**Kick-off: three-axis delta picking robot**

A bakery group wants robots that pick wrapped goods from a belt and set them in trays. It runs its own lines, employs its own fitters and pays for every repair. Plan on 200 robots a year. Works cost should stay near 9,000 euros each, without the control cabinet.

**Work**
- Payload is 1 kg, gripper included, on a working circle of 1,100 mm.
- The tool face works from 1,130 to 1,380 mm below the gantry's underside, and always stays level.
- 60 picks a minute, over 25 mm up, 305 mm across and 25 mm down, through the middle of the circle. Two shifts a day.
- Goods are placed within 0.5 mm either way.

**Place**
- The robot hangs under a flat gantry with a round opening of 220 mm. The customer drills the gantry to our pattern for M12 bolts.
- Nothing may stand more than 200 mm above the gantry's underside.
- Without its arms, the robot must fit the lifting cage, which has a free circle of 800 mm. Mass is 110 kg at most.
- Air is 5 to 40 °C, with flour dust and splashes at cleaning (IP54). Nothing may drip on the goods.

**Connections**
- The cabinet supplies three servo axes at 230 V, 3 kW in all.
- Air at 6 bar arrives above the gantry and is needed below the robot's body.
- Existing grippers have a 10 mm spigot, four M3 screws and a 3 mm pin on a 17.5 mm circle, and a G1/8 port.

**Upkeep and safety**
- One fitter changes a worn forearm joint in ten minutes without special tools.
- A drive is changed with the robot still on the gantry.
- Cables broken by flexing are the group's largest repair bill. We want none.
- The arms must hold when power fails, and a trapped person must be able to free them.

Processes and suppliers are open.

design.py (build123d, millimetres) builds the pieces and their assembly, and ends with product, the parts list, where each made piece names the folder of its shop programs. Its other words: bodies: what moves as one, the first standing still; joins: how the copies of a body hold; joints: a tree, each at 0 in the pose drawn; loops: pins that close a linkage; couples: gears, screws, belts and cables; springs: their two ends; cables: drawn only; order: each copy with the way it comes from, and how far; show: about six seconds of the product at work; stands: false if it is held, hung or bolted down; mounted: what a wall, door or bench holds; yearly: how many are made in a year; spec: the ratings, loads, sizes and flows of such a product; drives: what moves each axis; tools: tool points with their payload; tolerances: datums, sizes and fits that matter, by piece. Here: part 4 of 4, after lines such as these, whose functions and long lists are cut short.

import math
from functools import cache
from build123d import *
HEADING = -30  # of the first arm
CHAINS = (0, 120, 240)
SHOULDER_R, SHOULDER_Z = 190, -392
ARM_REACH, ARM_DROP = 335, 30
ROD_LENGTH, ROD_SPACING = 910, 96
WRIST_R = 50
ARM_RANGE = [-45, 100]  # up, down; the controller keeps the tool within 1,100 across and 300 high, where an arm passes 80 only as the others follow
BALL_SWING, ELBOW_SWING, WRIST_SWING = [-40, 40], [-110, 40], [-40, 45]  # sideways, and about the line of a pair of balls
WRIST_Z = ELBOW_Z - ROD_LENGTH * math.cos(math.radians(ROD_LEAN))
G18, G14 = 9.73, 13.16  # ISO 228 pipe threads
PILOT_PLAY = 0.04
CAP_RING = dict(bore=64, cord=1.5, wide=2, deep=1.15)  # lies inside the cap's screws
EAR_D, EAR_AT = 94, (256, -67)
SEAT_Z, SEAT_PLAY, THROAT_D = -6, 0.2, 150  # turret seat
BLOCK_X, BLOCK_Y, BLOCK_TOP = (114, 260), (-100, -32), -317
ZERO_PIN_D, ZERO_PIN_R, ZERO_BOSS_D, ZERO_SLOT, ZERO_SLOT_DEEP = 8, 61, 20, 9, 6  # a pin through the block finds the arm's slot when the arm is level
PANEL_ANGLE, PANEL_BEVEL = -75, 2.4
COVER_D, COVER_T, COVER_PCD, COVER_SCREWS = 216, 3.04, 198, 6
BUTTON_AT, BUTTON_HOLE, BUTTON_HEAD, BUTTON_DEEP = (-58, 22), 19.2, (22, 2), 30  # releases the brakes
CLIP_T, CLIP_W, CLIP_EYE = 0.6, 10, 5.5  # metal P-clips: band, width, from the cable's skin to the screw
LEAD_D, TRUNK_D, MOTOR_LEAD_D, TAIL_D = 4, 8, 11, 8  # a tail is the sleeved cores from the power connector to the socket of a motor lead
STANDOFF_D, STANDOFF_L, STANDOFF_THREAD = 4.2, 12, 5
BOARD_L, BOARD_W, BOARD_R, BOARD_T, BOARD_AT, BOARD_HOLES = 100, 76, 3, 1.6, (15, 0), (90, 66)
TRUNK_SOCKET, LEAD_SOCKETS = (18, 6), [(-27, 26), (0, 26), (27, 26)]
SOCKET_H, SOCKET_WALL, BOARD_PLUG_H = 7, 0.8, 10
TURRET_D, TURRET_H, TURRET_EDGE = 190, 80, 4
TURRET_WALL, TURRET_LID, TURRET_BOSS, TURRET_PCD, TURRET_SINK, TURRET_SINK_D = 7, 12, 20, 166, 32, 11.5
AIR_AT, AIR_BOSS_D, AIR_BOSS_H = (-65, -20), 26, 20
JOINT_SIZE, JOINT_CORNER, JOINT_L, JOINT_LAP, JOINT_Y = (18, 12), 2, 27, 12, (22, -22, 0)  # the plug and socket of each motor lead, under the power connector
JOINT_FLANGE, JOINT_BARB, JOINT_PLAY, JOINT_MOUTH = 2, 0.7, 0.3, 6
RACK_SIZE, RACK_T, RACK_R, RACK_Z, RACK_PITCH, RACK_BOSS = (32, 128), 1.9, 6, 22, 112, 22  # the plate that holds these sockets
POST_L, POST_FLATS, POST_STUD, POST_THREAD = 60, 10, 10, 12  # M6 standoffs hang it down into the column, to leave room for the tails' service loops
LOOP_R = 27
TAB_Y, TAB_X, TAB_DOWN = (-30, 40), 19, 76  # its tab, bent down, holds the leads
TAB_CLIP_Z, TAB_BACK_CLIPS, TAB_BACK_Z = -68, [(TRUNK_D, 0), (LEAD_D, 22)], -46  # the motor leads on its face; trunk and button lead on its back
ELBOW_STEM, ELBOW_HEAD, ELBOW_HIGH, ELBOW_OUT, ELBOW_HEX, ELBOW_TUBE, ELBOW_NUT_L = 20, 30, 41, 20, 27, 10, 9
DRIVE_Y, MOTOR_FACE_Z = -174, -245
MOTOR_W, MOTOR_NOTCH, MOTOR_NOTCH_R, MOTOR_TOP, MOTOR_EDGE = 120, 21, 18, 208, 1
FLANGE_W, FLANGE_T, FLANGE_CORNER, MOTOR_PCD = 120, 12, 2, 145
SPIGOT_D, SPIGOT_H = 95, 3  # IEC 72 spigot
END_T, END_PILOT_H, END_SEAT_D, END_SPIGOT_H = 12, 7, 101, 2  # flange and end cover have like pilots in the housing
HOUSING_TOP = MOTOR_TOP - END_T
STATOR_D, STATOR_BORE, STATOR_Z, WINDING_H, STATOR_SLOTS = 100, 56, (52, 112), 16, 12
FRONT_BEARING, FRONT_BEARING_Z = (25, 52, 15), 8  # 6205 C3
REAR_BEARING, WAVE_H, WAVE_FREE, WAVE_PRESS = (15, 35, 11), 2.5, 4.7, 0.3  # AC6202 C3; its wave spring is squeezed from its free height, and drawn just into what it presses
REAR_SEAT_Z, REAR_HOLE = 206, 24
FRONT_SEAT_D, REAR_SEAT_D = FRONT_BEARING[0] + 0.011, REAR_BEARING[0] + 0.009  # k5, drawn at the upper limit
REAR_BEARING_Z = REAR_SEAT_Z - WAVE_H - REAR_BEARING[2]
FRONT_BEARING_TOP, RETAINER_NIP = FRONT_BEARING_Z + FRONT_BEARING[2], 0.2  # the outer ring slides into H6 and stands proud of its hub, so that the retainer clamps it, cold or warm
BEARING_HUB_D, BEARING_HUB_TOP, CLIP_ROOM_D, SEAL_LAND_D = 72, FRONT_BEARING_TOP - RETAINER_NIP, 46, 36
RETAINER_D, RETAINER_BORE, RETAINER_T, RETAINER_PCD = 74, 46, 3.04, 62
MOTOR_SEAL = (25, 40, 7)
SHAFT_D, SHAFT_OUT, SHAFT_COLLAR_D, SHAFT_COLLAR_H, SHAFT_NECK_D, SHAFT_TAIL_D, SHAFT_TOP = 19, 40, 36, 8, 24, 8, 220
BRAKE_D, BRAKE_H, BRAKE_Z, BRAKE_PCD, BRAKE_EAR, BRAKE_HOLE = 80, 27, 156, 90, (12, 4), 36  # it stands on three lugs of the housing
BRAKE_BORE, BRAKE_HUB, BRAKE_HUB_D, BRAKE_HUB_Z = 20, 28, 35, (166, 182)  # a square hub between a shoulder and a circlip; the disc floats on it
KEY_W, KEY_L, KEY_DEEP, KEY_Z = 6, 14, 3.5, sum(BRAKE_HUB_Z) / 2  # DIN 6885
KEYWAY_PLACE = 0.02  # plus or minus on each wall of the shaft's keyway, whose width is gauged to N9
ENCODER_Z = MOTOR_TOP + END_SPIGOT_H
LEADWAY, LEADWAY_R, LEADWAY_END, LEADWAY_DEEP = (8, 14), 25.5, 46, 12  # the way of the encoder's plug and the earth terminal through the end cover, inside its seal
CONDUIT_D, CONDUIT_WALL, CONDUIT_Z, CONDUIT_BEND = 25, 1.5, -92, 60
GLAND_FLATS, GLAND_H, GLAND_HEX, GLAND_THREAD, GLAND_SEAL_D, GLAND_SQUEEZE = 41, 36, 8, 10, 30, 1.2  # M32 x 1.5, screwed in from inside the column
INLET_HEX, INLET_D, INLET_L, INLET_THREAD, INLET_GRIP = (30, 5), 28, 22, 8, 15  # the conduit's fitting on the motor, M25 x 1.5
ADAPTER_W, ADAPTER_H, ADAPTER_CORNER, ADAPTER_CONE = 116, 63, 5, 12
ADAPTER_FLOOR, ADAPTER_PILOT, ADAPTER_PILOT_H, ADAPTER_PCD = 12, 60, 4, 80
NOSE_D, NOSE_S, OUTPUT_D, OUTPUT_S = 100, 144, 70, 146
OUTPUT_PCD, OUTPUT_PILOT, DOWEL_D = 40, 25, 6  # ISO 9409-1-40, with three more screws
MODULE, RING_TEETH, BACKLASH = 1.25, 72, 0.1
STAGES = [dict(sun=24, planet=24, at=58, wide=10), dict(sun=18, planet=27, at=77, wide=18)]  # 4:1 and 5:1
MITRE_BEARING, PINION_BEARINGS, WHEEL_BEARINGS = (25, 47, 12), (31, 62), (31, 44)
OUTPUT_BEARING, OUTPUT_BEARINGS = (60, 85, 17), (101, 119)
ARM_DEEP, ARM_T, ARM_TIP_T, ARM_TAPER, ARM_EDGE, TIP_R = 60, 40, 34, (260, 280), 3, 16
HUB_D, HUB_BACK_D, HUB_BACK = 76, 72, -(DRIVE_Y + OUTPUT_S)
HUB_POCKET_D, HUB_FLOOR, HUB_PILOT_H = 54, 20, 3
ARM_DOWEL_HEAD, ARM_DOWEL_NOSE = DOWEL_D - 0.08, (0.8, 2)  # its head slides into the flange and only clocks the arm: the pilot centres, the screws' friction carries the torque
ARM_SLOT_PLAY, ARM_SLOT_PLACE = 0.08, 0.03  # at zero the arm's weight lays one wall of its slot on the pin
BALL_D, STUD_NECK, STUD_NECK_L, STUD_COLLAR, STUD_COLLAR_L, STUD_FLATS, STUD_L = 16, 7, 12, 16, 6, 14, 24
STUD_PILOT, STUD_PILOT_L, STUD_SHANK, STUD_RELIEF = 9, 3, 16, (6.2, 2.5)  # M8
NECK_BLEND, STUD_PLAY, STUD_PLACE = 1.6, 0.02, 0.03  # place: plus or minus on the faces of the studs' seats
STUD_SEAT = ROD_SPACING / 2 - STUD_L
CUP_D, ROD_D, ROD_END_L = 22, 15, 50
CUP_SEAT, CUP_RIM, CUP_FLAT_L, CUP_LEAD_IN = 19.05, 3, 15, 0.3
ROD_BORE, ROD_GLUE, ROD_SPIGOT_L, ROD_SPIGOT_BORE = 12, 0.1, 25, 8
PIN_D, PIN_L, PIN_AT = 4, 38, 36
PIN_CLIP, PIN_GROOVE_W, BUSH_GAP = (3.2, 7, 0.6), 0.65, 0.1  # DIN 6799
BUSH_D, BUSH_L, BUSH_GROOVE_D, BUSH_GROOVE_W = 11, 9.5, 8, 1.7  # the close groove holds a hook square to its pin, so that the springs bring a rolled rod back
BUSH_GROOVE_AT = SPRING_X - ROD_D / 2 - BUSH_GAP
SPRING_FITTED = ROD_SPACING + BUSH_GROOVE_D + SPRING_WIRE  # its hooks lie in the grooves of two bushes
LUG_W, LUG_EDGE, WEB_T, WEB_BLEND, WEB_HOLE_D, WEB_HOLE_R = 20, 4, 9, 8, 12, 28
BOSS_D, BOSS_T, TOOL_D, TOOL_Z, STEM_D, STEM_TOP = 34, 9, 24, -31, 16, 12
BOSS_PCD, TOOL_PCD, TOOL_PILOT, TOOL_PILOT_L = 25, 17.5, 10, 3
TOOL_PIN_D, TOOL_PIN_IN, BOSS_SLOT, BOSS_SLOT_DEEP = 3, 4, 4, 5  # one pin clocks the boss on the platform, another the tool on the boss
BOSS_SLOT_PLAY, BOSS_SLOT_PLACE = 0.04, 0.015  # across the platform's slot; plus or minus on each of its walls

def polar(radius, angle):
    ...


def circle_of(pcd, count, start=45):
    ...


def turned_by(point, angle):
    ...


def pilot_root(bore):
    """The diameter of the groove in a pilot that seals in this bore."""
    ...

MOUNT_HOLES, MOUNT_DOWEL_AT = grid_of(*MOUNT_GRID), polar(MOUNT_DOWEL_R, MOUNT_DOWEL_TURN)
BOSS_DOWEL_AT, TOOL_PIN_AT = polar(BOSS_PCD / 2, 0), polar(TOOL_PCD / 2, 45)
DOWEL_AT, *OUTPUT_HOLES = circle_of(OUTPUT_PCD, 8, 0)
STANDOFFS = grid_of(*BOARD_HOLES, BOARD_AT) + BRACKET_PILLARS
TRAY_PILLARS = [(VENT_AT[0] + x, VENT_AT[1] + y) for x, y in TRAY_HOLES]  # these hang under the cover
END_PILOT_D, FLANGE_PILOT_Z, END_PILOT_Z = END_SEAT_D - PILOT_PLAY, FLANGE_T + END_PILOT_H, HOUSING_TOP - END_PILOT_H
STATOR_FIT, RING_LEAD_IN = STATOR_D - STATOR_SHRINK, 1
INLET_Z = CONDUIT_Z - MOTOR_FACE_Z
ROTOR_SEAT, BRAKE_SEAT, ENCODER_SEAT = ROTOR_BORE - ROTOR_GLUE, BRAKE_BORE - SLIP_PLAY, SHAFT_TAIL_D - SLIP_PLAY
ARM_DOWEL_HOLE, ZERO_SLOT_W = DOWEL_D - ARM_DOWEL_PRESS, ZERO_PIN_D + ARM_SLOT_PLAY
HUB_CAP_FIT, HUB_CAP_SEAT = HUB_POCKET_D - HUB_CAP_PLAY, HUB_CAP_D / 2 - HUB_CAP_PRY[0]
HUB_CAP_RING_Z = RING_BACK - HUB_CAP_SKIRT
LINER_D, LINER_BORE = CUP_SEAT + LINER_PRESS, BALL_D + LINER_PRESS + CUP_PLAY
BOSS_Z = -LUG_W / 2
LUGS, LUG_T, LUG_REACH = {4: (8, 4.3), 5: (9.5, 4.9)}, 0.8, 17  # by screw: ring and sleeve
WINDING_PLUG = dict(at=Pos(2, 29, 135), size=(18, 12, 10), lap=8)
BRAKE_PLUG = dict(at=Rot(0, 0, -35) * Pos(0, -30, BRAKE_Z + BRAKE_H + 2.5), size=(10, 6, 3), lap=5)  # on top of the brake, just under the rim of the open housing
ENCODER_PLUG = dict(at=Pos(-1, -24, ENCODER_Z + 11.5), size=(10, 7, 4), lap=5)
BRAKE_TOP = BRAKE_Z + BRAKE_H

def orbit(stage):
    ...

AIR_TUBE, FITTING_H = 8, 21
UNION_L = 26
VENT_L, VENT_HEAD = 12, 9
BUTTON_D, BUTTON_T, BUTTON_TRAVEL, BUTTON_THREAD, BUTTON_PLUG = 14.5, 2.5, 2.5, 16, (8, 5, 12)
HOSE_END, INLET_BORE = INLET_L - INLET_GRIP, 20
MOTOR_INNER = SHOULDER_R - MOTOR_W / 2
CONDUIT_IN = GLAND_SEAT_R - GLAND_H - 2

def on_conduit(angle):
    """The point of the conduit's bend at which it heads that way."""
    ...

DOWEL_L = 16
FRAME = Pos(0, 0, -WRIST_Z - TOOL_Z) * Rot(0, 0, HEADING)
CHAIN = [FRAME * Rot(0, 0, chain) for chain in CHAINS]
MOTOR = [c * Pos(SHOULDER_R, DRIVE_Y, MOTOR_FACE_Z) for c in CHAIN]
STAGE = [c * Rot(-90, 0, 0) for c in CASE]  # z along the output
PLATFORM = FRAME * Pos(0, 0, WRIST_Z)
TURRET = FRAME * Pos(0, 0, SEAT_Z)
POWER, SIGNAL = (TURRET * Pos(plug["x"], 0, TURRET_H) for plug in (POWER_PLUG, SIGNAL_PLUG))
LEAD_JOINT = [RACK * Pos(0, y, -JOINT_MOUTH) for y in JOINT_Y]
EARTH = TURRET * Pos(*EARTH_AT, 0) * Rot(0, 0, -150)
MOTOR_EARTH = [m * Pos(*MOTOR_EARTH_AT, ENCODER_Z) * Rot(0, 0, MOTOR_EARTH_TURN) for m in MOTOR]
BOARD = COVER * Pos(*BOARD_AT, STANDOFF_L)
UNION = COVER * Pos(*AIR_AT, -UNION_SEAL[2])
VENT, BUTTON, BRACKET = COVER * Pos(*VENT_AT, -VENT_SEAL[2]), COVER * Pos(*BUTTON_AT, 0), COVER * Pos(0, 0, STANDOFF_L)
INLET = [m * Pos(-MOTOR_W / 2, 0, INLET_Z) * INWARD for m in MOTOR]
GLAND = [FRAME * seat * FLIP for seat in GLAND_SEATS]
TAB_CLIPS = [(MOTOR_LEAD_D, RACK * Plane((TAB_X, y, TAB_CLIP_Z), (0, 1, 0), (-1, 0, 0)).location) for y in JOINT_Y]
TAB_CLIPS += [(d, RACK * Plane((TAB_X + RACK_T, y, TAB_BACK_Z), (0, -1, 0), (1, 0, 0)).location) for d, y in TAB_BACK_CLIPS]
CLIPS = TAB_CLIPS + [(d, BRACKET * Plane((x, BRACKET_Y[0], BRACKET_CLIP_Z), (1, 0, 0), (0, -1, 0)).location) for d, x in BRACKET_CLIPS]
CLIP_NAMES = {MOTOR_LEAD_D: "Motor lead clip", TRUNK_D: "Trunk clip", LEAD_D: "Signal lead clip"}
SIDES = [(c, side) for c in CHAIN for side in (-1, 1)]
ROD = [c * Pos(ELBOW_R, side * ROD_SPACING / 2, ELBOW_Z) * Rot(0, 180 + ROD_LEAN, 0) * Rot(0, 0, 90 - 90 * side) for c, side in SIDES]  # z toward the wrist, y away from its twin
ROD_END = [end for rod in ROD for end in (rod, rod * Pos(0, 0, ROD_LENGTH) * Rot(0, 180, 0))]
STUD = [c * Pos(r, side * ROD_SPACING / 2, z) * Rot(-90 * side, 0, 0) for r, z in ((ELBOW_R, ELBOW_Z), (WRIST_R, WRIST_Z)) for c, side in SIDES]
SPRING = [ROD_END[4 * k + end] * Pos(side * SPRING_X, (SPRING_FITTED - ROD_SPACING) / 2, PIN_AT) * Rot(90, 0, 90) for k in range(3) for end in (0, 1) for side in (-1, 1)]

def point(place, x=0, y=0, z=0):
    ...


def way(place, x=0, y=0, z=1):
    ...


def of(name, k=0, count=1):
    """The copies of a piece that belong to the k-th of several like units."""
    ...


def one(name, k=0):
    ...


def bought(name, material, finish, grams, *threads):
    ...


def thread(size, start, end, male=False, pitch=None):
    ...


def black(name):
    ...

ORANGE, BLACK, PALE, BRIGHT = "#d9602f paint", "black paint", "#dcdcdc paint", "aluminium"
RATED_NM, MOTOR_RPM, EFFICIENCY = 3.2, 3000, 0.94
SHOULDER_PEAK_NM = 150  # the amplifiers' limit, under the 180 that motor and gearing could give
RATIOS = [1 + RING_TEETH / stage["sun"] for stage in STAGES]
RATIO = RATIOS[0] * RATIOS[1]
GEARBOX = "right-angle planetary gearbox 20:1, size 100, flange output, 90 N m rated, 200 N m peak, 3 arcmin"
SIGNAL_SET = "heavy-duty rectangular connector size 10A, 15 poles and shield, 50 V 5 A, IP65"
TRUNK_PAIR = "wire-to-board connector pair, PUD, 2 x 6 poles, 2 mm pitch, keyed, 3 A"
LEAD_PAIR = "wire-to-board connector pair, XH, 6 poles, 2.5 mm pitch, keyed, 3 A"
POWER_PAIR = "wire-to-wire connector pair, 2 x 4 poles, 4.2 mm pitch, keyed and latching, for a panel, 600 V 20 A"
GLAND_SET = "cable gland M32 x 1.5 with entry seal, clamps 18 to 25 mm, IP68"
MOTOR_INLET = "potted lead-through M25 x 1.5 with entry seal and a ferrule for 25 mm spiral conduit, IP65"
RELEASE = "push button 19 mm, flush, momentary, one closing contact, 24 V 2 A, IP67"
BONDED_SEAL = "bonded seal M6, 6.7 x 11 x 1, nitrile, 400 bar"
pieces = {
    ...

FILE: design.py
    "Signal connector hood": bought(SIGNAL_SET, "aluminium A380", ORANGE, 100),
    "Signal connector lever": bought(SIGNAL_SET, "stainless steel 304", ORANGE, 20),
    "Signal connector pin insert": bought(SIGNAL_SET, "PC V0", "grey plastic", 30),
    "Signal connector socket insert": bought(SIGNAL_SET, "PC V0", "grey plastic", 30),
    "Air elbow": bought("polymer compression elbow with union nut, G1/4, for 10 mm tube, 10 bar", "acetal (POM)", "white plastic", 50, thread(G14, (0, 0, 0), (0, 0, -8), male=True)),
    "Turret air fitting": bought("push-in pneumatic fitting G1/4, 8 mm tube, straight, 10 bar", "brass", "nickel", 22, thread(G14, (0, 0, 0), (0, 0, -8), male=True)),
    "Tool air fitting": bought("push-in pneumatic fitting G1/8, 8 mm tube, straight, 10 bar", "brass", "nickel", 17, thread(G18, (0, 0, 0), (0, 0, -6), male=True)),
    "Air outlet union": bought("push-in bulkhead union M16 x 1, 8 mm tube, 10 bar", "brass", "nickel", 38, thread(16, (0, 0, 0), (0, 0, UNION_L - 4), male=True, pitch=1)),
    "Union nut": bought("panel nut M16 x 1, 19 across flats", "brass", "nickel", 5, thread(16, (0, 0, 0), (0, 0, 5), pitch=1)),
    "Relief vent": bought("breather and drain plug M20 x 1.5 with membrane, IP66, opens to its full bore at 0.1 bar", "brass", "nickel", 32, thread(20, (0, 0, 0), (0, 0, VENT_L), male=True, pitch=1.5)),
    "Vent nut": bought("castellated lock nut M20 x 1.5, 24 across flats", "brass", "nickel", 8, thread(20, (0, 0, 0), (0, 0, 6), pitch=1.5)),
    "Vent sealing ring": bought("flat sealing ring DIN 7603 20 x 24 x 1.5, copper, for M20", "copper, annealed", "copper", 1.8),
    "Brake release switch": bought(RELEASE, "stainless steel 304", "stainless steel", 24, thread(19, (0, 0, 0), (0, 0, BUTTON_THREAD), male=True, pitch=1)),
    "Brake release button": bought(RELEASE, "stainless steel 304", "stainless steel", 3),
    "Brake release nut": bought("panel nut M19 x 1, 22 across flats", "brass", "nickel", 4, thread(19, (0, 0, 0), (0, 0, 4), pitch=1)),
    "Brake release plug": bought("crimp plug, 2 poles, 3.5 mm pitch, keyed and latching, 3 A", "PA6 V0", "white plastic", 0.6),
    **{name: bought(f"metal P-clip for {d} mm screened cable, {CLIP_W} wide, M3", "zinc steel", "zinc steel", round(0.7 + 0.2 * d, 1)) for d, name in CLIP_NAMES.items()},
    "Motor conduit fitting": bought(MOTOR_INLET, "brass", "blackened brass", 30, thread(25, (0, 0, 0), (0, 0, -INLET_THREAD), male=True)),
    "Motor lead potting": bought(MOTOR_INLET, "epoxy resin", "black plastic", 4),
    "Conduit gland": bought(GLAND_SET, "PA6 V0", "black plastic", 30, thread(32, (0, 0, 0), (0, 0, -GLAND_THREAD), male=True)),
    "Conduit gland seal": bought(GLAND_SET, "rubber EPDM", "black rubber", 3.5),
    "Conduit hose": {**bought("flexible cable conduit 25 x 22, smooth TPV on a spiral, for 125 C", "TPE", "black plastic", 32), "flexible": True},  # its end sits on the warm motor
    "Earth terminal": bought("insulated ring lug M5 for 2.5 mm2", "copper, tinned", "tin", 0.9),
    "Earth lock washer": bought("spring lock washer M5, DIN 127 B, 5.1 x 9.2 x 1.2", "zinc steel", "zinc steel", 0.4),
    "Motor earth terminal": bought("insulated ring lug M4 for 1.5 mm2", "copper, tinned", "tin", 0.6),
    "Motor earth lock washer": bought("spring lock washer M4, DIN 127 B, 4.1 x 7.6 x 0.9", "zinc steel", "zinc steel", 0.2),
    "Board standoff": bought("blind clinch pillar M3, 12 long, for a 4.2 hole in sheet", "zinc steel", "zinc steel", 1.1, thread(3, (0, 0, STANDOFF_L), (0, 0, STANDOFF_L - STANDOFF_THREAD))),
    "Union sealing ring": bought("flat sealing ring DIN 7603 16 x 20 x 1.5, copper, for M16", "copper, annealed", "copper", 1.4),
    "Bonded seal ring": bought(BONDED_SEAL, "zinc steel", "zinc steel", 0.3),
    "Bonded seal lip": bought(BONDED_SEAL, "rubber", "black rubber", 0.02),
    "Socket plate standoff with thread lock": bought(f"male-female hexagon standoff M6 x {POST_L} + {POST_STUD}, {POST_FLATS} across flats, brass", "brass", "nickel", 44,
                                                     thread(6, (0, 0, -1.5), (0, 0, -POST_STUD), male=True), thread(6, (0, 0, POST_L), (0, 0, POST_L - POST_THREAD))),
    "Motor lead plug": bought(POWER_PAIR, "PA6 V0", "white plastic", 7),
    "Motor lead socket": bought(POWER_PAIR, "PA6 V0", "white plastic", 7),
    "Column O-ring": bought("O-ring 175 x 2, NBR 70 Shore, stretched 2.5%", "rubber NBR", "black rubber", 2.1),
    "Motor O-ring": bought("O-ring 97 x 1.5, FKM 75 Shore, stretched 2%", "rubber FKM", "black rubber", 1),
    "Hub cap O-ring": bought("O-ring 50 x 1.5, NBR 70 Shore, stretched 3%", "rubber NBR", "black rubber", 0.35),
    "Encoder cap O-ring": {"bought": "ORING {bore}x{cord}".format(**CAP_RING), "material": "rubber NBR"},
    "Trunk socket": bought(TRUNK_PAIR, "PA6 V0", "white plastic", 1.1),
    "Trunk plug": bought(TRUNK_PAIR, "PA6 V0", "white plastic", 1.3),
    "Encoder lead socket": bought(LEAD_PAIR, "PA6 V0", "white plastic", 0.6),
    "Encoder lead plug": bought(LEAD_PAIR, "PA6 V0", "white plastic", 0.7),
    "Turret screw": {"bought": "ISO4762 M6x60"},
    "Power connector screw": {"bought": "ISO4762 M4x10"},
    "Signal connector screw": {"bought": "ISO4762 M3x10"},
    "Earth screw": {"bought": "ISO4762 M5x12"},
    "Motor earth screw": {"bought": "ISO4762 M4x8"},
    "Socket plate screw with thread lock": {"bought": "ISO4762 M6x10"},
    "Cover screw": {"bought": "ISO4762 M5x10"},
    "Board screw": {"bought": "ISO4762 M3x6"},
    "Tray screw": {"bought": "ISO4762 M3x6", "finish": "stainless steel"},
    "Bracket screw with thread lock": {"bought": "ISO4762 M3x6"},
    "Clip screw with thread lock": {"bought": "ISO4762 M3x5"},
    "Motor tie screw": black("ISO4762 M5x20"),
    "Retainer screw with thread lock": black("ISO4762 M4x10"),  # 2 N m
    "Brake screw with thread lock": black("ISO4762 M4x12"),
    "Encoder screw with thread lock": black("ISO4762 M3x6"),
    "Encoder hub screw with thread lock": black("ISO4762 M4x10"),
    "Encoder cap screw": black("ISO4762 M3x25"),
    "Motor screw": black("ISO4762 M6x25"),
    "Adapter screw": black("ISO4762 M6x25"),
    "Adapter plug with thread lock": {"bought": "ISO4026 M8x8", "finish": "stainless steel"},
    "Gearbox clamp screw": black("ISO4762 M5x20"),
    "Gearbox dowel": {"bought": f"ISO2338 {DOWEL_D}x{DOWEL_L}"},
    "Gearbox screw with thread lock": black("ISO4762 M6x20"),  # class 12.9, 13 N m
    "Arm screw with thread lock": black("ISO4762 M6x35"),  # class 12.9, 13 N m
    "Arm dowel": bought(f"stepped locating pin {DOWEL_D} x {DOWEL_L}, hardened and ground, shank m6, head {ARM_DOWEL_HEAD:g} h6 with a tapered nose", "bearing steel 100Cr6", "steel", 3.4),
    "Pin clip": {"bought": f"DIN6799 {PIN_CLIP[0]}", "finish": "stainless steel"},
    "Tool boss screw with thread lock": {"bought": "ISO4762 M3x14"},
    "Tool boss dowel": {"bought": f"ISO2338 {TOOL_PIN_D}x{2 * TOOL_PIN_IN}"},
}

bodies = {"frame": ["Frame-1"], "platform": ["Platform-1", "Tool boss-1", "Tool boss dowel-1", "Tool air fitting-1", *of("Tool boss screw with thread lock", 0, 4), *of("Ball stud with thread lock", 1, 6)]}
board_sockets = ["Trunk socket-1", *of("Encoder lead socket", 0, 3)]
joins = [[socket, "Encoder battery board-1", "solder"] for socket in board_sockets]
joins += [[standoff, "Bottom cover-1", "press"] for standoff in of("Board standoff", 0, len(STANDOFFS + TRAY_PILLARS))]  # clinched: the sheet flows into a groove under the head
joins += [[socket, "Socket plate-1", "snap"] for socket in of("Motor lead socket", 0, 3)]
joins += [["Tool boss dowel-1", "Tool boss-1", "press"]]
joints, loops, couples, drives, springs = [], [], [], [], []

for k in range(3):
    n, shoulder = k + 1, way(STAGE[k])
    bodies[f"arm {n}"] = [one("Upper arm", k), *of("Arm port cover", k, 2), one("Hub cap", k), one("Hub cap O-ring", k), one("Hub clamp ring", k), one("Arm dowel", k), *of("Arm screw with thread lock", k, 7), *of("Ball stud with thread lock", k, 2),
                          one("Gearbox output flange", k), *of("Output bearing cone", k, 2)]
    bodies[f"carrier {n}"] = [one("Gearbox carrier", k)]
    bodies[f"mitre wheel {n}"] = [one("Gearbox mitre wheel", k), *of("Mitre bearing inner ring", k, 2)]
    bodies[f"rotor {n}"] = [*of("Pinion bearing inner ring", k, 2), *of("Encoder bearing inner ring", k, 2), *[one(name, k) for name in (
        "Motor shaft", "Motor rotor", "Front bearing inner ring", "Rear bearing inner ring", "Shaft circlip", "Brake key", "Brake hub", "Brake hub circlip", "Brake disc",
        "Encoder disc", "Encoder hub screw with thread lock", "Gearbox input pinion", "Gearbox clamp screw")]]
    joints += [{"name": f"shoulder {n}", "type": "hinge", "on": "frame", "moves": f"arm {n}", "at": point(STAGE[k], z=OUTPUT_BEARINGS[1]), "axis": shoulder, "range": ARM_RANGE},
               {"name": f"carrier {n}", "type": "hinge", "on": "frame", "moves": f"carrier {n}", "at": point(STAGE[k], z=STAGES[1]["at"]), "axis": shoulder},
               {"name": f"mitre wheel {n}", "type": "hinge", "on": "frame", "moves": f"mitre wheel {n}", "at": point(STAGE[k], z=WHEEL_BEARINGS[1]), "axis": shoulder},
               {"name": f"rotor {n}", "type": "hinge", "on": "frame", "moves": f"rotor {n}", "at": point(MOTOR[k], z=FRONT_BEARING_Z), "axis": [0, 0, 1]}]
    couples += [{"follows": f"carrier {n}", "drive": f"shoulder {n}", "ratio": RATIOS[1], "between": [one("Gearbox carrier", k), one("Gearbox output flange", k)], "unit": True},
                {"follows": f"mitre wheel {n}", "drive": f"carrier {n}", "ratio": RATIOS[0], "between": [one("Gearbox mitre wheel", k), one("Gearbox carrier", k)], "unit": True},
                {"follows": f"rotor {n}", "drive": f"mitre wheel {n}", "ratio": -1, "between": [one("Gearbox input pinion", k), one("Gearbox mitre wheel", k)], "unit": True}]
    for stage, rank, rides, turned, holder in ((STAGES[0], "first", f"carrier {n}", f"carrier {n}", "Gearbox carrier"), (STAGES[1], "second", f"arm {n}", f"shoulder {n}", "Gearbox output flange")):
        for planet, spot in zip(of(f"Gearbox {rank} planet", k, 3), circle_of(2 * orbit(stage), 3, 0)):
            name = f"{rank} planet {planet.rpartition('-')[2]}"
            bodies[name] = [planet]
            joints.append({"name": name, "type": "hinge", "on": rides, "moves": name, "at": point(STAGE[k], *spot, stage["at"]), "axis": shoulder})
            couples.append({"follows": name, "drive": turned, "ratio": -RING_TEETH / stage["planet"], "between": [planet, one(holder, k)], "unit": True})
    drives.append({"joint": f"shoulder {n}", "by": [one("Stator stack", k), one("Motor rotor", k)], "rated": round(RATED_NM * RATIO * EFFICIENCY), "peak": SHOULDER_PEAK_NM, "speed": MOTOR_RPM * 6 / RATIO, "brake": True})
    joins += [[one(a, k), one(b, k), how] for a, b, how in (
        ("Stator stack", "Motor housing", "press"), ("Motor rotor", "Motor shaft", "glue"), ("Front bearing inner ring", "Motor shaft", "press"), ("Rear bearing inner ring", "Motor shaft", "press"),
        ("Front bearing outer ring", "Bearing retainer", "clamp"),
        ("Motor shaft seal", "Motor flange", "press"), ("Shaft circlip", "Motor shaft", "snap"), ("Brake hub circlip", "Motor shaft", "snap"), ("Gearbox input pinion", "Motor shaft", "clamp"),
        ("Conduit hose", "Conduit gland seal", "clamp"), ("Conduit hose", "Motor conduit fitting", "press"),  # the spiral by which it screws into the ferrule is not drawn
        ("Arm dowel", "Upper arm", "press"), ("Hub cap O-ring", "Hub cap", "press"), ("Hub cap O-ring", "Upper arm", "press"))]
    joins += [[one("Gearbox dowel", k), "Frame-1", "press"], *[[o_ring, one("Motor end cover", k), "press"] for o_ring in of("Rear bearing O-ring", k, 2)],
              *[[cover, one("Upper arm", k), "glue"] for cover in of("Arm port cover", k, 2)]]

for j, (rod, (chain, side)) in enumerate(zip(ROD, SIDES)):
    name, ball = f"rod {j + 1}", {"type": "ball", "axis": way(chain, 0, 1, 0), "range": {"tilt": BALL_SWING, "lean": BALL_SWING, "turn": ELBOW_SWING}}
    bodies[name] = [one("Forearm tube", j), *of("Rod end", j, 2), *of("Cup liner", j, 2), *of("Spring pin", j, 2), *of("Spring bush", j, 4), *of("Pin clip", j, 4)]  # pins and bushes turn with the springs as the rod swings
    joints.append({"name": f"elbow {j + 1}", "on": f"arm {j // 2 + 1}", "moves": name, "at": point(rod), **ball})
    if j == 0:
        joints.append({"name": "wrist", "on": name, "moves": "platform", "at": point(rod, z=ROD_LENGTH), **ball, "range": {**ball["range"], "turn": WRIST_SWING}})
    else:
        loops.append({"between": [name, "platform"], "type": "ball", "at": point(rod, z=ROD_LENGTH), "axis": ball["axis"]})
for j in range(12):
    joins += [[one("Rod end", j), one("Forearm tube", j // 2), "glue"], *[[clip, one("Spring pin", j), "snap"] for clip in of("Pin clip", j, 2)],
              [one("Cup liner", j), one("Rod end", j), "press"]]  # in use the springs hold it home, between ball and cup
    springs.append({"copy": one("Tension spring", j), "from": [f"rod {j // 4 * 2 + 1}", point(SPRING[j])], "to": [f"rod {j // 4 * 2 + 2}", point(SPRING[j], z=SPRING_FITTED)]})


def put(copies, source=None, travel=None):
    return {"put": [copies] if isinstance(copies, str) else copies, **({"from": source, "travel": travel} if source else {})}


def group(name, steps, source, travel):
    return [{"group": name, "steps": steps}, put("@" + name, source, travel)]


ABOVE, BELOW = [0, 0, 1], [0, 0, -1]


def motor_steps(k):
    """Shaft, rotor, key and brake hub are balanced together to ISO 21940 G2.5, with putty on the rotor's ends. The fitting goes in with its potted leads.
    Brake and plugs go in while the housing is open; the end cover then slides over the rear bearing, with the encoder lead and the earth core drawn through it."""
    pair = lambda name: [one(f"{name} bearing inner ring", k), one(f"{name} bearing outer ring", k)]
    plug_in = lambda name, plug: put(one(name, k), way(MOTOR[k] * plug["at"], -1, 0, 0), plug["lap"] + 1)
    ties, (lower_ring, upper_ring), inward = of("Motor tie screw", k, 8), of("Motor O-ring", k, 2), way(INLET[k])
    encoder = [*[one(f"Encoder {part}", k) for part in ("case", "board", "disc", "spring plate")], *of("Encoder bearing inner ring", k, 2), *of("Encoder bearing outer ring", k, 2)]
    return [put(one("Motor flange", k)), put(lower_ring, ABOVE, 20), put(pair("Front"), ABOVE, 30), put(one("Bearing retainer", k), ABOVE, 15), put(of("Retainer screw with thread lock", k, 4), ABOVE, 15),
            *group(f"rotor {k + 1}", [put(one("Motor shaft", k)), put(one("Motor rotor", k), BELOW, 160), put(one("Brake key", k), way(MOTOR[k], 1, 0, 0), 10),
                                      put(one("Brake hub", k), ABOVE, 60), put(one("Brake hub circlip", k), ABOVE, 45)], ABOVE, 80),
            put(one("Shaft circlip", k), BELOW, 55), put(one("Motor shaft seal", k), BELOW, 55),
            *group(f"stator {k + 1}", [put(one("Motor housing", k)), put([one("Stator stack", k), one("Stator winding", k)], BELOW, 150)], ABOVE, 220),
            put(ties[:4], BELOW, 30), put([one("Motor conduit fitting", k), one("Motor lead potting", k)], inward, 15), plug_in("Winding plug", WINDING_PLUG),
            put([one("Brake body", k), one("Brake disc", k)], ABOVE, 70), put(of("Brake screw with thread lock", k, 3), ABOVE, 55), plug_in("Brake plug", BRAKE_PLUG),
            put(pair("Rear") + of("Rear bearing O-ring", k, 2), ABOVE, 30), put(one("Wave washer", k), ABOVE, 20),
            *group(f"end cover {k + 1}", [put(one("Motor end cover", k)), put(upper_ring, BELOW, 10)], ABOVE, 35), put(ties[4:], ABOVE, 30),
            put(encoder, ABOVE, 20), put(one("Encoder hub screw with thread lock", k), ABOVE, 20), put(of("Encoder screw with thread lock", k, 2), ABOVE, 25), plug_in("Encoder plug", ENCODER_PLUG),
            *[put(one(f"Motor earth {part}", k), ABOVE, 25) for part in ("terminal", "lock washer", "screw")],
            put(one("Encoder cap O-ring", k), ABOVE, 25), put(one("Encoder cap", k), ABOVE, 30), put(of("Encoder cap screw", k, 4), ABOVE, 35)]


def drive_steps(k):
    """The clamp screw goes in loose, and is tightened through the adapter once the motor is on"""
    counts = {"planet": 3, "ring": 2, "cone": 2, "cup": 2}
    gearbox = [copy for name, piece in pieces.items() if piece.get("bought") == GEARBOX for copy in of(name, k, counts.get(name.split()[-1], 1))]
    outward = way(MOTOR[k], 1, 0, 0)
    return [put(gearbox), put(one("Gearbox clamp screw", k), outward, 40), put(one("Motor adapter", k), ABOVE, 50), put(of("Adapter screw", k, 4), ABOVE, 80),
            *group(f"motor {k + 1}", motor_steps(k), ABOVE, 50), put(of("Motor screw", k, 4), ABOVE, 230), put(one("Adapter plug with thread lock", k), outward, 15)]


def rod_steps(j):
    """Both ends are bonded in the jig, to ROD_LIMITS."""
    steps = [put(one("Forearm tube", j))]
    for e in (2 * j, 2 * j + 1):
        end = ROD_END[e]
        steps += [*group(f"rod end {e + 1}", [put(one("Rod end", e)), put(one("Cup liner", e), way(end, 0, -1, 0), 15)], way(end, 0, 0, -1), 30), put(one("Spring pin", e), way(end, 1, 0, 0), 30),
                  *[put(bush, way(end, side, 0, 0), 10) for bush, side in zip(of("Spring bush", e, 2), (-1, 1))], put(of("Pin clip", e, 2), way(end, 0, -1, 0), 8)]
    return steps


def stud_step(j):
    return put(one("Ball stud with thread lock", j), way(STUD[j]), 17)


def clip_steps(first, last):
    """Each clip is bent shut round its cable, and screwed down."""
    steps = []
    for j, (d, place) in list(enumerate(CLIPS))[first:last]:
        steps += [put(one(CLIP_NAMES[d], sum(size == d for size, _ in CLIPS[:j])), way(place), 10), put(one("Clip screw with thread lock", j), way(place), 12)]
    return steps


order = [put("Frame-1"), put("Earth terminal-1", ABOVE, 20), put("Earth lock washer-1", ABOVE, 20), put("Earth screw-1", ABOVE, 25)]
for k in range(3):
    behind = way(STAGE[k], 0, 0, -1)
    order += [put(one("Gearbox dowel", k), behind, 20), *group(f"drive {k + 1}", drive_steps(k), behind, 90), put(of("Gearbox screw with thread lock", k, 4), behind, 25),
              {"put": [one("Conduit gland", k), one("Conduit gland seal", k)], "path": [[2 * GLAND_H * v for v in way(GLAND[k])], [0, 0, GLAND_FLATS - CONDUIT_Z]]},
              {"put": [one("Conduit hose", k)], "in_place": "threaded"}]  # over the motor's leads, into its fitting and through the gland, whose nut is then tightened from the open top of the column
order += group("turret", [
    put("Turret-1"), put("Column O-ring-1", BELOW, 5), put("Turret air fitting-1", BELOW, 70), put("Air elbow-1", ABOVE, 15),
    put(of("Socket plate standoff with thread lock", 0, 2), BELOW, 35), put("Socket plate-1", BELOW, 20), put(of("Socket plate screw with thread lock", 0, 2), BELOW, 15),
    put(of("Motor lead socket", 0, 3), ABOVE, 130),  # sockets, tails, insert and base are one tested harness, which is let down through the lid's window
    put(["Power connector base-1", "Power connector pin insert-1"], ABOVE, 20), put(of("Power connector screw", 0, 4), ABOVE, 45),
    put(["Signal connector base-1", "Signal connector pin insert-1"], ABOVE, 20), put(of("Signal connector screw", 0, 4), ABOVE, 45),
    put(of("Motor lead plug", 0, 3), BELOW, 35), *clip_steps(0, len(TAB_CLIPS))], ABOVE, 125)
order += [*[put([one("Bonded seal ring", k), one("Bonded seal lip", k)], ABOVE, 40) for k in range(4)], put(of("Turret screw", 0, 4), ABOVE, 100),
          put(["Power connector hood-1", "Power connector socket insert-1"], ABOVE, 20), put(["Signal connector hood-1", "Signal connector socket insert-1"], ABOVE, 20),
          put("Power connector lever-1", way(POWER, 0, 1, 0), 30), put("Power connector lever-2", way(POWER, 0, -1, 0), 30), put("Signal connector lever-1", way(SIGNAL, 1, 0, 0), 30),  # they come on their bases, and swing shut
          put("Column O-ring-2", BELOW, 25),
          *group("bottom cover", [put("Bottom cover-1"), put(of("Board standoff", 0, len(STANDOFFS)), BELOW, 15), put(of("Board standoff", 0, len(STANDOFFS + TRAY_PILLARS))[len(STANDOFFS):], ABOVE, 15), put("Union sealing ring-1", BELOW, 10), put("Air outlet union-1", BELOW, 35), put("Union nut-1", ABOVE, 30),
                                  put("Vent sealing ring-1", BELOW, 10), put("Relief vent-1", BELOW, 20), put("Vent nut-1", ABOVE, 15),
                                  put("Drip tray-1", BELOW, 20), put(of("Tray screw", 0, 2), BELOW, 15),
                                  put(["Brake release switch-1", "Brake release button-1"], BELOW, 35), put("Brake release nut-1", ABOVE, 35), put("Brake release plug-1", ABOVE, 10),
                                  *group("board", [put("Encoder battery board-1"), put(board_sockets, ABOVE, 10)], ABOVE, 15), put(of("Board screw", 0, 4), ABOVE, 15),
                                  put(["Trunk plug-1", *of("Encoder lead plug", 0, 3)], ABOVE, 12), put("Harness bracket-1", ABOVE, 10), put(of("Bracket screw with thread lock", 0, 2), ABOVE, 15),
                                  *clip_steps(len(TAB_CLIPS), len(CLIPS))], BELOW, 105), put(of("Cover screw", 0, COVER_SCREWS), BELOW, 35)]
for k in range(3):
    before, behind = way(STAGE[k]), way(STAGE[k], 0, 0, -1)
    order += [*group(f"upper arm {k + 1}", [put(one("Upper arm", k)), put(one("Arm dowel", k), behind, 15),  # over an anvil in the hub's pocket
                                            put(of("Arm port cover", k, 2), BELOW, 10)], before, 20),
              put(one("Hub clamp ring", k), before, 35), put(of("Arm screw with thread lock", k, 7), before, 65),
              *group(f"hub cap {k + 1}", [put(one("Hub cap", k)), put(one("Hub cap O-ring", k), behind, 10)], before, 15), stud_step(2 * k), stud_step(2 * k + 1)]
order += group("rod 1", rod_steps(0), way(STUD[0]), 15)
order += group("platform", [put("Platform-1"), *group("tool boss", [put("Tool boss-1"), put("Tool boss dowel-1", ABOVE, 25)], BELOW, 30), put(of("Tool boss screw with thread lock", 0, 4), ABOVE, 30),
                            put("Tool air fitting-1", ABOVE, 15), *[stud_step(j) for j in range(6, 12)]], way(STUD[1]), 15)  # it lies on a stand until the springs are on
for j in range(1, 6):
    order += group(f"rod {j + 1}", rod_steps(j), way(STUD[j]), 12)
    if j % 2:  # each spring of the pair is hooked on one bush and stretched to the other
        order += [put(one("Tension spring", s), way(SPRING[s], 0, (1, -1)[s % 2], 0), 15) for s in range(2 * j - 2, 2 * j + 2)]


def cable(d, finish, *stations):
    return {"d": d, "finish": finish, "through": [["frame", point(place, *at), way(place, *heading)] for place, at, heading in stations]}


def through_conduit(k, lift):
    """From inside the column to the fitting on the motor."""
    inward = [(polar(CONDUIT_IN, PANEL_ANGLE), PANEL_ANGLE), *[(on_conduit(PANEL_ANGLE * part), PANEL_ANGLE * part) for part in (1, 0.5, 0)], ((MOTOR_INNER - HOSE_END, DRIVE_Y), 0)]
    return [(CHAIN[k], (*at, CONDUIT_Z + lift), (*polar(1, heading), 0)) for at, heading in inward]


def through_clip(j, heading):
    d, place = CLIPS[j]
    side = 1 if way(place, 0, 1, 0)[2] * heading[2] > 0 else -1
    return [(place, (0, side * end * CLIP_W / 2, d / 2 + CLIP_T), (0, side, 0)) for end in (-1, 1)]


def service_loop(radius, start, end, level, lead):
    """A rising turn round the column's axis, through the level at 180 degrees: it lets the bottom cover come down by 150."""
    count = math.ceil((end - start) / 60)
    turns = [start + (end - start) * n / count for n in range(count + 1)]
    return [(FRAME, (*polar(radius, turn), level + lead * (turn - 180) / 360), (*polar(math.tau * radius, turn + 90), lead)) for turn in turns]


def turret_loop(y):
    """A bow of four like arcs from the power connector down to the sockets. It is 115 longer than it is high, so that the insert lifts out of its base."""
    drop = TURRET_H - (RACK_Z - POST_L - RACK_T - JOINT_MOUTH + JOINT_L)
    turn = 180 - math.degrees(math.asin(drop / 4 / LOOP_R))
    arc = lambda a: Vector(LOOP_R, 0) - Vector(polar(LOOP_R, a))
    upper = [(arc(a), a) for a in (0, turn / 2, turn)] + [(arc(turn) * 2 - arc(a), a) for a in (turn / 2, 0)]
    bow = upper + [(Vector(at.X, -drop - at.Y), -a) for at, a in upper[-2::-1]]
    return [(POWER, (0, y, 8), BELOW), *[(POWER, (at.X, y, at.Y), (polar(1, a)[1], 0, -polar(1, a)[0])) for at, a in bow]]


def back_along(stations):
    return [(place, at, [-v for v in heading]) for place, at, heading in stations[::-1]]


def to_clip(k):
    """From the plug of a motor lead, in two like arcs, to its clip on the tab."""
    top, aside = JOINT_LAP - JOINT_L, TAB_X - CLIP_T - MOTOR_LEAD_D / 2
    fall = top - JOINT_MOUTH - TAB_CLIP_Z - CLIP_W / 2
    lean = 2 * math.atan2(aside, fall)
    return [(LEAD_JOINT[k], (0, 0, top), BELOW), (LEAD_JOINT[k], (aside / 2, 0, top - fall / 2), (math.sin(lean), 0, -math.cos(lean))), *through_clip(k, BELOW)]


def sag(k, radius=36, lift=3):
    """From its clip a motor lead hangs in a U across the column, below the one before, and comes up to its conduit."""
    out, level, rise = PANEL_ANGLE + CHAINS[k], CONDUIT_Z - 95 - 15 * k, CONDUIT_IN - radius
    on = lambda r, z, heading: (FRAME, (*polar(r, out), z), heading)
    return [on(rise - 2 * radius, level, BELOW), on(rise - radius, level - radius, (*polar(1, out), 0)), on(rise, level, ABOVE), on(rise, CONDUIT_Z + lift - radius, ABOVE), *through_conduit(k, lift)]


def into(motor, plug):
    return motor * plug["at"], (plug["lap"] - plug["size"][0], 0, 0), (1, 0, 0)


# Rails, all from the cabinet: three servo amplifiers, 230 V three-phase, 6 A rated and 18 A peak each; 24 V 2.5 A for the brakes; 5 V 0.5 A for the encoders.
# The cabinet holds the breaker and the fuses of these rails. Its stop circuit takes the torque off the amplifiers and opens the 24 V, so that the brakes close.
# Motor, brake and thermistor 1 to 3: one module each of the power connector, a tail with a service loop, socket and plug, and the motor's screened lead of 4 x 1.5 + 2 x (2 x 0.34) mm2, all for 600 V.
# That lead is potted in the fitting on the motor; its cores run on to the plugs on winding and brake. Its eight poles: U, V, W, earth, two to the brake relay, two to the thermistor input.
# Each thermistor has reinforced insulation and a screened pair of its own, to an isolated input of its amplifier; it shares no conductor, plug or board with the encoders.
# When one is hot, the controller stops all three axes on their path and closes the brakes.
# Encoder 1 to 3: feedback input of its amplifier, signal connector, screened trunk to J1 of the battery board, and from J2 to J4 the motor's screened lead of three pairs: 5 V, data, and the board's 3.6 V cell, which keeps the turn counts.
# Brake release: the button in the bottom cover, a pair to two spare poles of the power connector. While it is held and the torque is off, a relay in the cabinet feeds all three brakes. With the mains off, button, relay and brakes live on a 24 V battery of 2.3 Ah in the cabinet.
# Earth: power connector to the earth screw on the frame; from the connector's earth terminal, the fourth core of each tail and motor lead to the earth screw under its encoder cap.
# Screens: bared under the metal clips of the socket plate and the harness bracket, and bonded to the fittings on the motors. The trunk, clipped at both ends, carries the opened cover.
# Air: elbow, turret fitting, tube, union in the bottom cover. The ejector and the hose from there to the tool's fitting come with the user's gripper.
# The motor leads and the earth wire hang in a sag, so that the turret lifts far enough to unplug them.
# Zero: with the brakes released, each arm is raised until a pin of 8 passes from the gearbox's side through its block into its slot. Resting on the pin, the arm is level.
cables = []
for k in range(3):
    motor, out, back = MOTOR[k], PANEL_ANGLE + CHAINS[k], INLET_THREAD / 2 - MOTOR_W / 2
    socket, clip = (*LEAD_SOCKETS[(1, 2, 0)[k]], BOARD_T + BOARD_PLUG_H), len(TAB_CLIPS) + k
    over_brake = lambda y: [(motor, (back, y, INLET_Z + 5), (1, 0, 0)), (motor, (-44, y, INLET_Z + 17), ABOVE), (motor, (-44, y, BRAKE_TOP - 2), ABOVE), (motor, (-LEADWAY_R, y, REAR_SEAT_Z), ABOVE), (motor, (-LEADWAY_R, y, ENCODER_Z), ABOVE)]
    cables += [cable(TAIL_D, "orange plastic", *turret_loop(JOINT_Y[k])),
               cable(MOTOR_LEAD_D, "orange plastic", *to_clip(k), *sag(k)),
               cable(6, "orange plastic", (motor, (back, 2.5, INLET_Z - 4), (1, 0, 0)), into(motor, WINDING_PLUG)),
               cable(2, "red plastic", (motor, (back, -6, INLET_Z), (1, 0, 0)), (motor, (-44, -8, INLET_Z + 12), ABOVE), (motor, (-44, -9, BRAKE_TOP - 6), ABOVE), (motor, (-36.5, -13, BRAKE_TOP + 2.5), (2, -1, 0)), into(motor, BRAKE_PLUG)),
               cable(2.8, "yellow plastic", *over_brake(2.5), (motor, (*polar(LEADWAY_R, 152), ENCODER_Z + 9), (*polar(1, 62), 0)), (MOTOR_EARTH[k], (LUG_REACH, 0, LUGS[4][1] / 2), (-1, 0, 0))),
               cable(3, "green plastic", *over_brake(-2), (motor, (*polar(LEADWAY_R, 212), ENCODER_Z + 11.5), (*polar(1, 302), 0)), into(motor, ENCODER_PLUG)),
               cable(LEAD_D, "green plastic", (BOARD, socket, ABOVE), *through_clip(clip, ABOVE), *service_loop(98, (140, 100, 170)[k], out - 45 + (720, 360, 360)[k], (-345, -325, -335)[k], 70),
                     (FRAME, (*polar(CONDUIT_IN - 15, out), CONDUIT_Z - 60), ABOVE), (FRAME, (*polar(CONDUIT_IN - 15, out), CONDUIT_Z - 21), ABOVE), *through_conduit(k, -6))]

cables += [cable(TRUNK_D, "green plastic", (BOARD, (*TRUNK_SOCKET, BOARD_T + BOARD_PLUG_H), ABOVE), *through_clip(len(CLIPS) - 2, ABOVE), *service_loop(50, 140, 335, -300, 70), (FRAME, (*polar(56, 12), -225), ABOVE),
                 (FRAME, (TAB_X, 0, -130), (-0.2, 0, 1)), *through_clip(3, ABOVE), (SIGNAL, (0, -11, -TURRET_H), ABOVE), (SIGNAL, (0, -11, 8), ABOVE)),
           cable(LEAD_D, "grey plastic", (BUTTON, (0, 0, BUTTON_DEEP + BUTTON_PLUG[2] / 2), ABOVE), *through_clip(len(CLIPS) - 1, ABOVE), *service_loop(84, 200, 430, -318, 70), (FRAME, (*polar(70, 95), -215), ABOVE),
                 (FRAME, (15, 24, -130), (0, -0.2, 1)), *through_clip(4, ABOVE), (TURRET, (52, 11, -10), (0.5, 0, 1)), *back_along(turret_loop(11)[:6])),
           cable(3.4, "yellow plastic", (POWER, (-12, 29, 8), BELOW), (POWER, (-12, 29, -TURRET_LID), BELOW), (TURRET, (-33, 30, 10), BELOW), (TURRET, (-33, 33, -110), BELOW), (TURRET, (-41, 44, -124), (-0.8, 1.1, 0)),
                 (TURRET, (-49, 55, -110), ABOVE), (TURRET, (-38, 56, -14), ABOVE), (EARTH, (LUG_REACH, 0, LUGS[5][1] / 2), (-1, 0, 0))),
           cable(AIR_TUBE, "blue plastic", (UNION, (0, 0, UNION_L - 10), ABOVE), (UNION, (0, 0, UNION_L + 5), ABOVE), *service_loop(68, 240, 540, -350, 70), (FRAME, (*polar(68, 215), -220), ABOVE),
                 (TURRET, (*AIR_AT, TURRET_H - AIR_BOSS_H - FITTING_H - 10), ABOVE), (TURRET, (*AIR_AT, TURRET_H - AIR_BOSS_H - FITTING_H + 10), ABOVE))]


def shoulders(x, y, down):
    """The three shoulder angles that move the tool by x and y and lower it."""
    angles = {}
    for n, chain in enumerate(CHAINS, 1):
        out, across = turned_by((x, y), -HEADING - chain)
        reach, fall, arm = WRIST_R + out - SHOULDER_R, SHOULDER_Z - WRIST_Z + down, math.hypot(ARM_REACH, ARM_DROP)
        span = math.hypot(reach, fall)
        angles[f"shoulder {n}"] = round(math.degrees(math.atan2(fall, reach) - math.acos((arm**2 + span**2 + across**2 - ROD_LENGTH**2) / (2 * arm * span)) - math.atan2(ARM_DROP, ARM_REACH)), 1)
    return angles


PICK_LOW, PICK_HIGH = -10, -90  # of the tool, from where it stands
PICK_PLACES = [(-400, -150), (400, -150), (0, 480), (0, -480)]
PICKS = [((*place, down), seconds) for place in PICK_PLACES for down, seconds in ((PICK_HIGH, 0.7), (PICK_LOW, 0.3), (PICK_HIGH, 0.3))] + [((0, 0, PICK_HIGH), 0.5), ((0, 0, 0), 0.3)]


def held(datums, *features):
    return {"general": "ISO 2768-mK", "datums": datums, "features": list(features)}


def fit(d, z, size, **more):
    """A round face about the piece's z axis."""
    return {"at": [*polar(d / 2, 10), z], "size": size, **more}


def hole(at, d, position, **more):
    return {"at": list(at), "d": d, "size": "H7", "position": position, **more}


def face(at, place):
    return {"at": list(at), "place": place}


on_block = lambda chain, x, y, z: (*turned_by((SHOULDER_R + x, y), chain), SHOULDER_Z + z)
slot_walls = lambda at, wide, z, place: [face((at[0], side * wide / 2, z), place) for side in (-1, 1)]
tolerances = {
    "Frame": held([[*EAR_AT, 0], [(TURRET_D + SEAT_PLAY) / 2, 0, SEAT_Z + 1]],
                  *[feature for chain in CHAINS for feature in (hole(on_block(chain, 0, sum(BLOCK_Y) / 2, 0), NOSE_D, 0.1, ra=1.6), hole(on_block(chain, ZERO_PIN_R, sum(BLOCK_Y) / 2, 0), ZERO_PIN_D, 0.06),
                                                                hole(on_block(chain, MOUNT_DOWEL_AT[0], BLOCK_Y[0] + 5, -MOUNT_DOWEL_AT[1]), DOWEL_D, 0.1))]),
    "Upper arm": held([[0, HUB_BACK_D / 2 - 5, HUB_BACK], [(OUTPUT_PILOT - PILOT_PLAY) / 2, 0, HUB_BACK + 1]], fit(OUTPUT_PILOT - PILOT_PLAY, HUB_BACK + 1, "h8"), fit(HUB_POCKET_D, 3 - ARM_T / 2, "H8", ra=1.6),
                      *[hole((ARM_REACH, -ARM_DROP, side * (STUD_SEAT - 2)), STUD_PILOT, 0.05) for side in (-1, 1)], *[face((ARM_REACH + STUD_PILOT, -ARM_DROP, side * STUD_SEAT), STUD_PLACE) for side in (-1, 1)],
                      hole((*DOWEL_AT, HUB_BACK - 3), ARM_DOWEL_HOLE, 0.04), *slot_walls((ZERO_PIN_R, 0), ZERO_SLOT_W, HUB_BACK - 3, ARM_SLOT_PLACE)),
    "Hub cap": held([[HUB_CAP_SEAT - 1, 0, 0]], fit(HUB_CAP_FIT, -1, "h9"), fit(pilot_root(HUB_POCKET_D), HUB_CAP_RING_Z, "h9")),
    "Motor adapter": held([[ADAPTER_PILOT / 2 + 5, 0, -ADAPTER_H], [ADAPTER_PILOT / 2, 0, 5 - ADAPTER_H]], fit(ADAPTER_PILOT, 5 - ADAPTER_H, "H7"), fit(SPIGOT_D, -2, "H7", position=0.03), face((SPIGOT_D / 2 + 5, 0, 0), 0.05)),
    "Motor flange": held([[END_SEAT_D / 2 + 5, 0, FLANGE_T], [FRONT_BEARING[1] / 2, 0, FRONT_BEARING_Z + 5]], fit(FRONT_BEARING[1], FRONT_BEARING_Z + 5, "H6", ra=0.8), fit(END_PILOT_D, FLANGE_T + 1.5, "h7", position=0.03),
                         fit(SPIGOT_D - PILOT_PLAY, -1, "h7", position=0.03), fit(MOTOR_SEAL[1], 0, "H8"), face((FRONT_BEARING[1] / 2 - 1.5, 0, FRONT_BEARING_Z), 0.025), face((RETAINER_PCD / 2, 0, BEARING_HUB_TOP), 0.025)),
    "Motor housing": held([[END_SEAT_D / 2 + 5, 0, FLANGE_T], [END_SEAT_D / 2, 0, FLANGE_T + 4]], fit(END_SEAT_D, FLANGE_T + 4, "H7", ra=1.6), fit(STATOR_FIT, sum(STATOR_Z) / 2, "H7", position=0.03, ra=1.6),
                          fit(END_SEAT_D, HOUSING_TOP - 4, "H7", position=0.04, ra=1.6), face((END_SEAT_D / 2 + 5, 0, HOUSING_TOP), 0.1), face((BRAKE_PCD / 2 - 3.5, 0, BRAKE_Z), 0.1)),
    "Motor end cover": held([[MOTOR_W / 2 - 3, 0, HOUSING_TOP], [END_PILOT_D / 2, 0, HOUSING_TOP - 1.5]], *[fit(END_PILOT_D, z, "h8") for z in (HOUSING_TOP - 1.5, END_PILOT_Z + 1)], fit(REAR_BEARING[1], HOUSING_TOP, "H7", position=0.03, ra=0.8),
                            face((REAR_BEARING[1] / 2 - 2, 0, REAR_SEAT_Z), 0.1)),
    "Motor shaft": held([[ROTOR_SEAT / 2 - 1.5, 0, FRONT_BEARING_TOP], [FRONT_SEAT_D / 2, 0, FRONT_BEARING_Z + 5]], fit(FRONT_SEAT_D, FRONT_BEARING_Z + 5, "h5", ra=0.4), fit(REAR_SEAT_D, REAR_BEARING_Z + 5, "h5", position=0.02, ra=0.4),
                        fit(SHAFT_D, -SHAFT_OUT / 2, "h6", position=0.02), face((REAR_SEAT_D / 2 + 1, 0, REAR_BEARING_Z), 0.1),
                        *[fit(d, z, "h6", position=0.02, ra=0.8) for d, z in ((ROTOR_SEAT, sum(STATOR_Z) / 2), (BRAKE_SEAT, BRAKE_HUB_Z[1] + 5), (ENCODER_SEAT, SHAFT_TOP - 5))],
                        *slot_walls((BRAKE_SEAT / 2 - 2, 0), KEY_W, KEY_Z, KEYWAY_PLACE)),
    "Ball stud with thread lock": held([[0, STUD_COLLAR / 2 - 1.5, -STUD_L]], fit(STUD_PILOT - STUD_PLAY, -STUD_L - 1, "h7")),  # the ball is ground to h7, Ra 0.2, its centre within 0.02 of its place from collar and pilot
    "Rod end": held([[ROD_D / 2 - 0.7, 0, ROD_END_L], [(ROD_BORE - ROD_GLUE) / 2, 0, ROD_END_L + 5]], fit(ROD_BORE - ROD_GLUE, ROD_END_L + 5, "h8"), {"at": [CUP_SEAT / 2, -1, 0], "size": "H7", "position": 0.1}, hole((0, 0, PIN_AT), PIN_D, 0.1)),
    "Spring bush": held([[BUSH_D / 2 - 1, 0, 0]], *[face((BUSH_D / 2 - 0.5, 0, BUSH_GROOVE_AT + side * BUSH_GROOVE_W / 2), 0.03) for side in (-1, 1)]),
    "Cup liner": held([[LINER_D / 2 - 0.5, 0, -CUP_RIM]], fit(LINER_D, -1, "h8")),  # the hollow is gauged with balls, to H8
    "Platform": held([[STEM_D / 2 + 1.5, 3, BOSS_Z], [STEM_D / 2, 0, BOSS_Z + 3]], fit(STEM_D, BOSS_Z + 3, "H7"), *slot_walls(BOSS_DOWEL_AT, TOOL_PIN_D + BOSS_SLOT_PLAY, BOSS_Z + 2, BOSS_SLOT_PLACE),
                     *[feature for chain in CHAINS for side in (-1, 1) for feature in (hole((*turned_by((WRIST_R, side * (STUD_SEAT - 2)), chain), 0), STUD_PILOT, 0.05),
                                                                                       face((*turned_by((WRIST_R, side * STUD_SEAT), chain), 2 - LUG_W / 2), STUD_PLACE))]),
    "Tool boss": held([[STEM_D / 2 + 1.5, 3, BOSS_Z], [(STEM_D - PILOT_PLAY) / 2, 0, BOSS_Z + 3]], fit(STEM_D - PILOT_PLAY, BOSS_Z + 3, "h8"), fit(TOOL_PILOT, TOOL_Z + 1.5, "H7", position=0.05),
                      hole((*BOSS_DOWEL_AT, BOSS_Z - 2), TOOL_PIN_D, 0.1), hole((*TOOL_PIN_AT, TOOL_Z + 2), TOOL_PIN_D, 0.1)),
}

product = {
    "name": "Three-axis delta picking robot",
    "yearly": 200,
    "pieces": pieces,
    "bodies": bodies,
    "joins": joins,
    "joints": joints,
    "loops": loops,
    "couples": couples,
    "springs": springs,
    "drives": drives,
    "tools": [{"on": "Tool boss-1", "at": point(PLATFORM, z=TOOL_Z), "payload_kg": 1}],
    "cables": cables,
    "order": order,
    "show": [{"move": shoulders(*spot), "seconds": seconds} for spot, seconds in PICKS],
    "stands": False,
    "mounted": ["Frame-1"],
    "tolerances": tolerances,
    "spec": {"grams": 90000,
             "volts": 230, "watts": 3000,
             "flows": [{"of": "air", "bar": 6, "in": point(TURRET * Pos(*AIR_AT, TURRET_H), 0, 2 - ELBOW_OUT, ELBOW_HIGH), "out": point(TURRET, *AIR_AT, TURRET_H - AIR_BOSS_H - 1), "bore": 5},
                       {"of": "air", "bar": 6, "in": point(PLATFORM, z=STEM_TOP + 1), "out": point(PLATFORM, z=TOOL_Z + 2), "bore": 5}]},
}
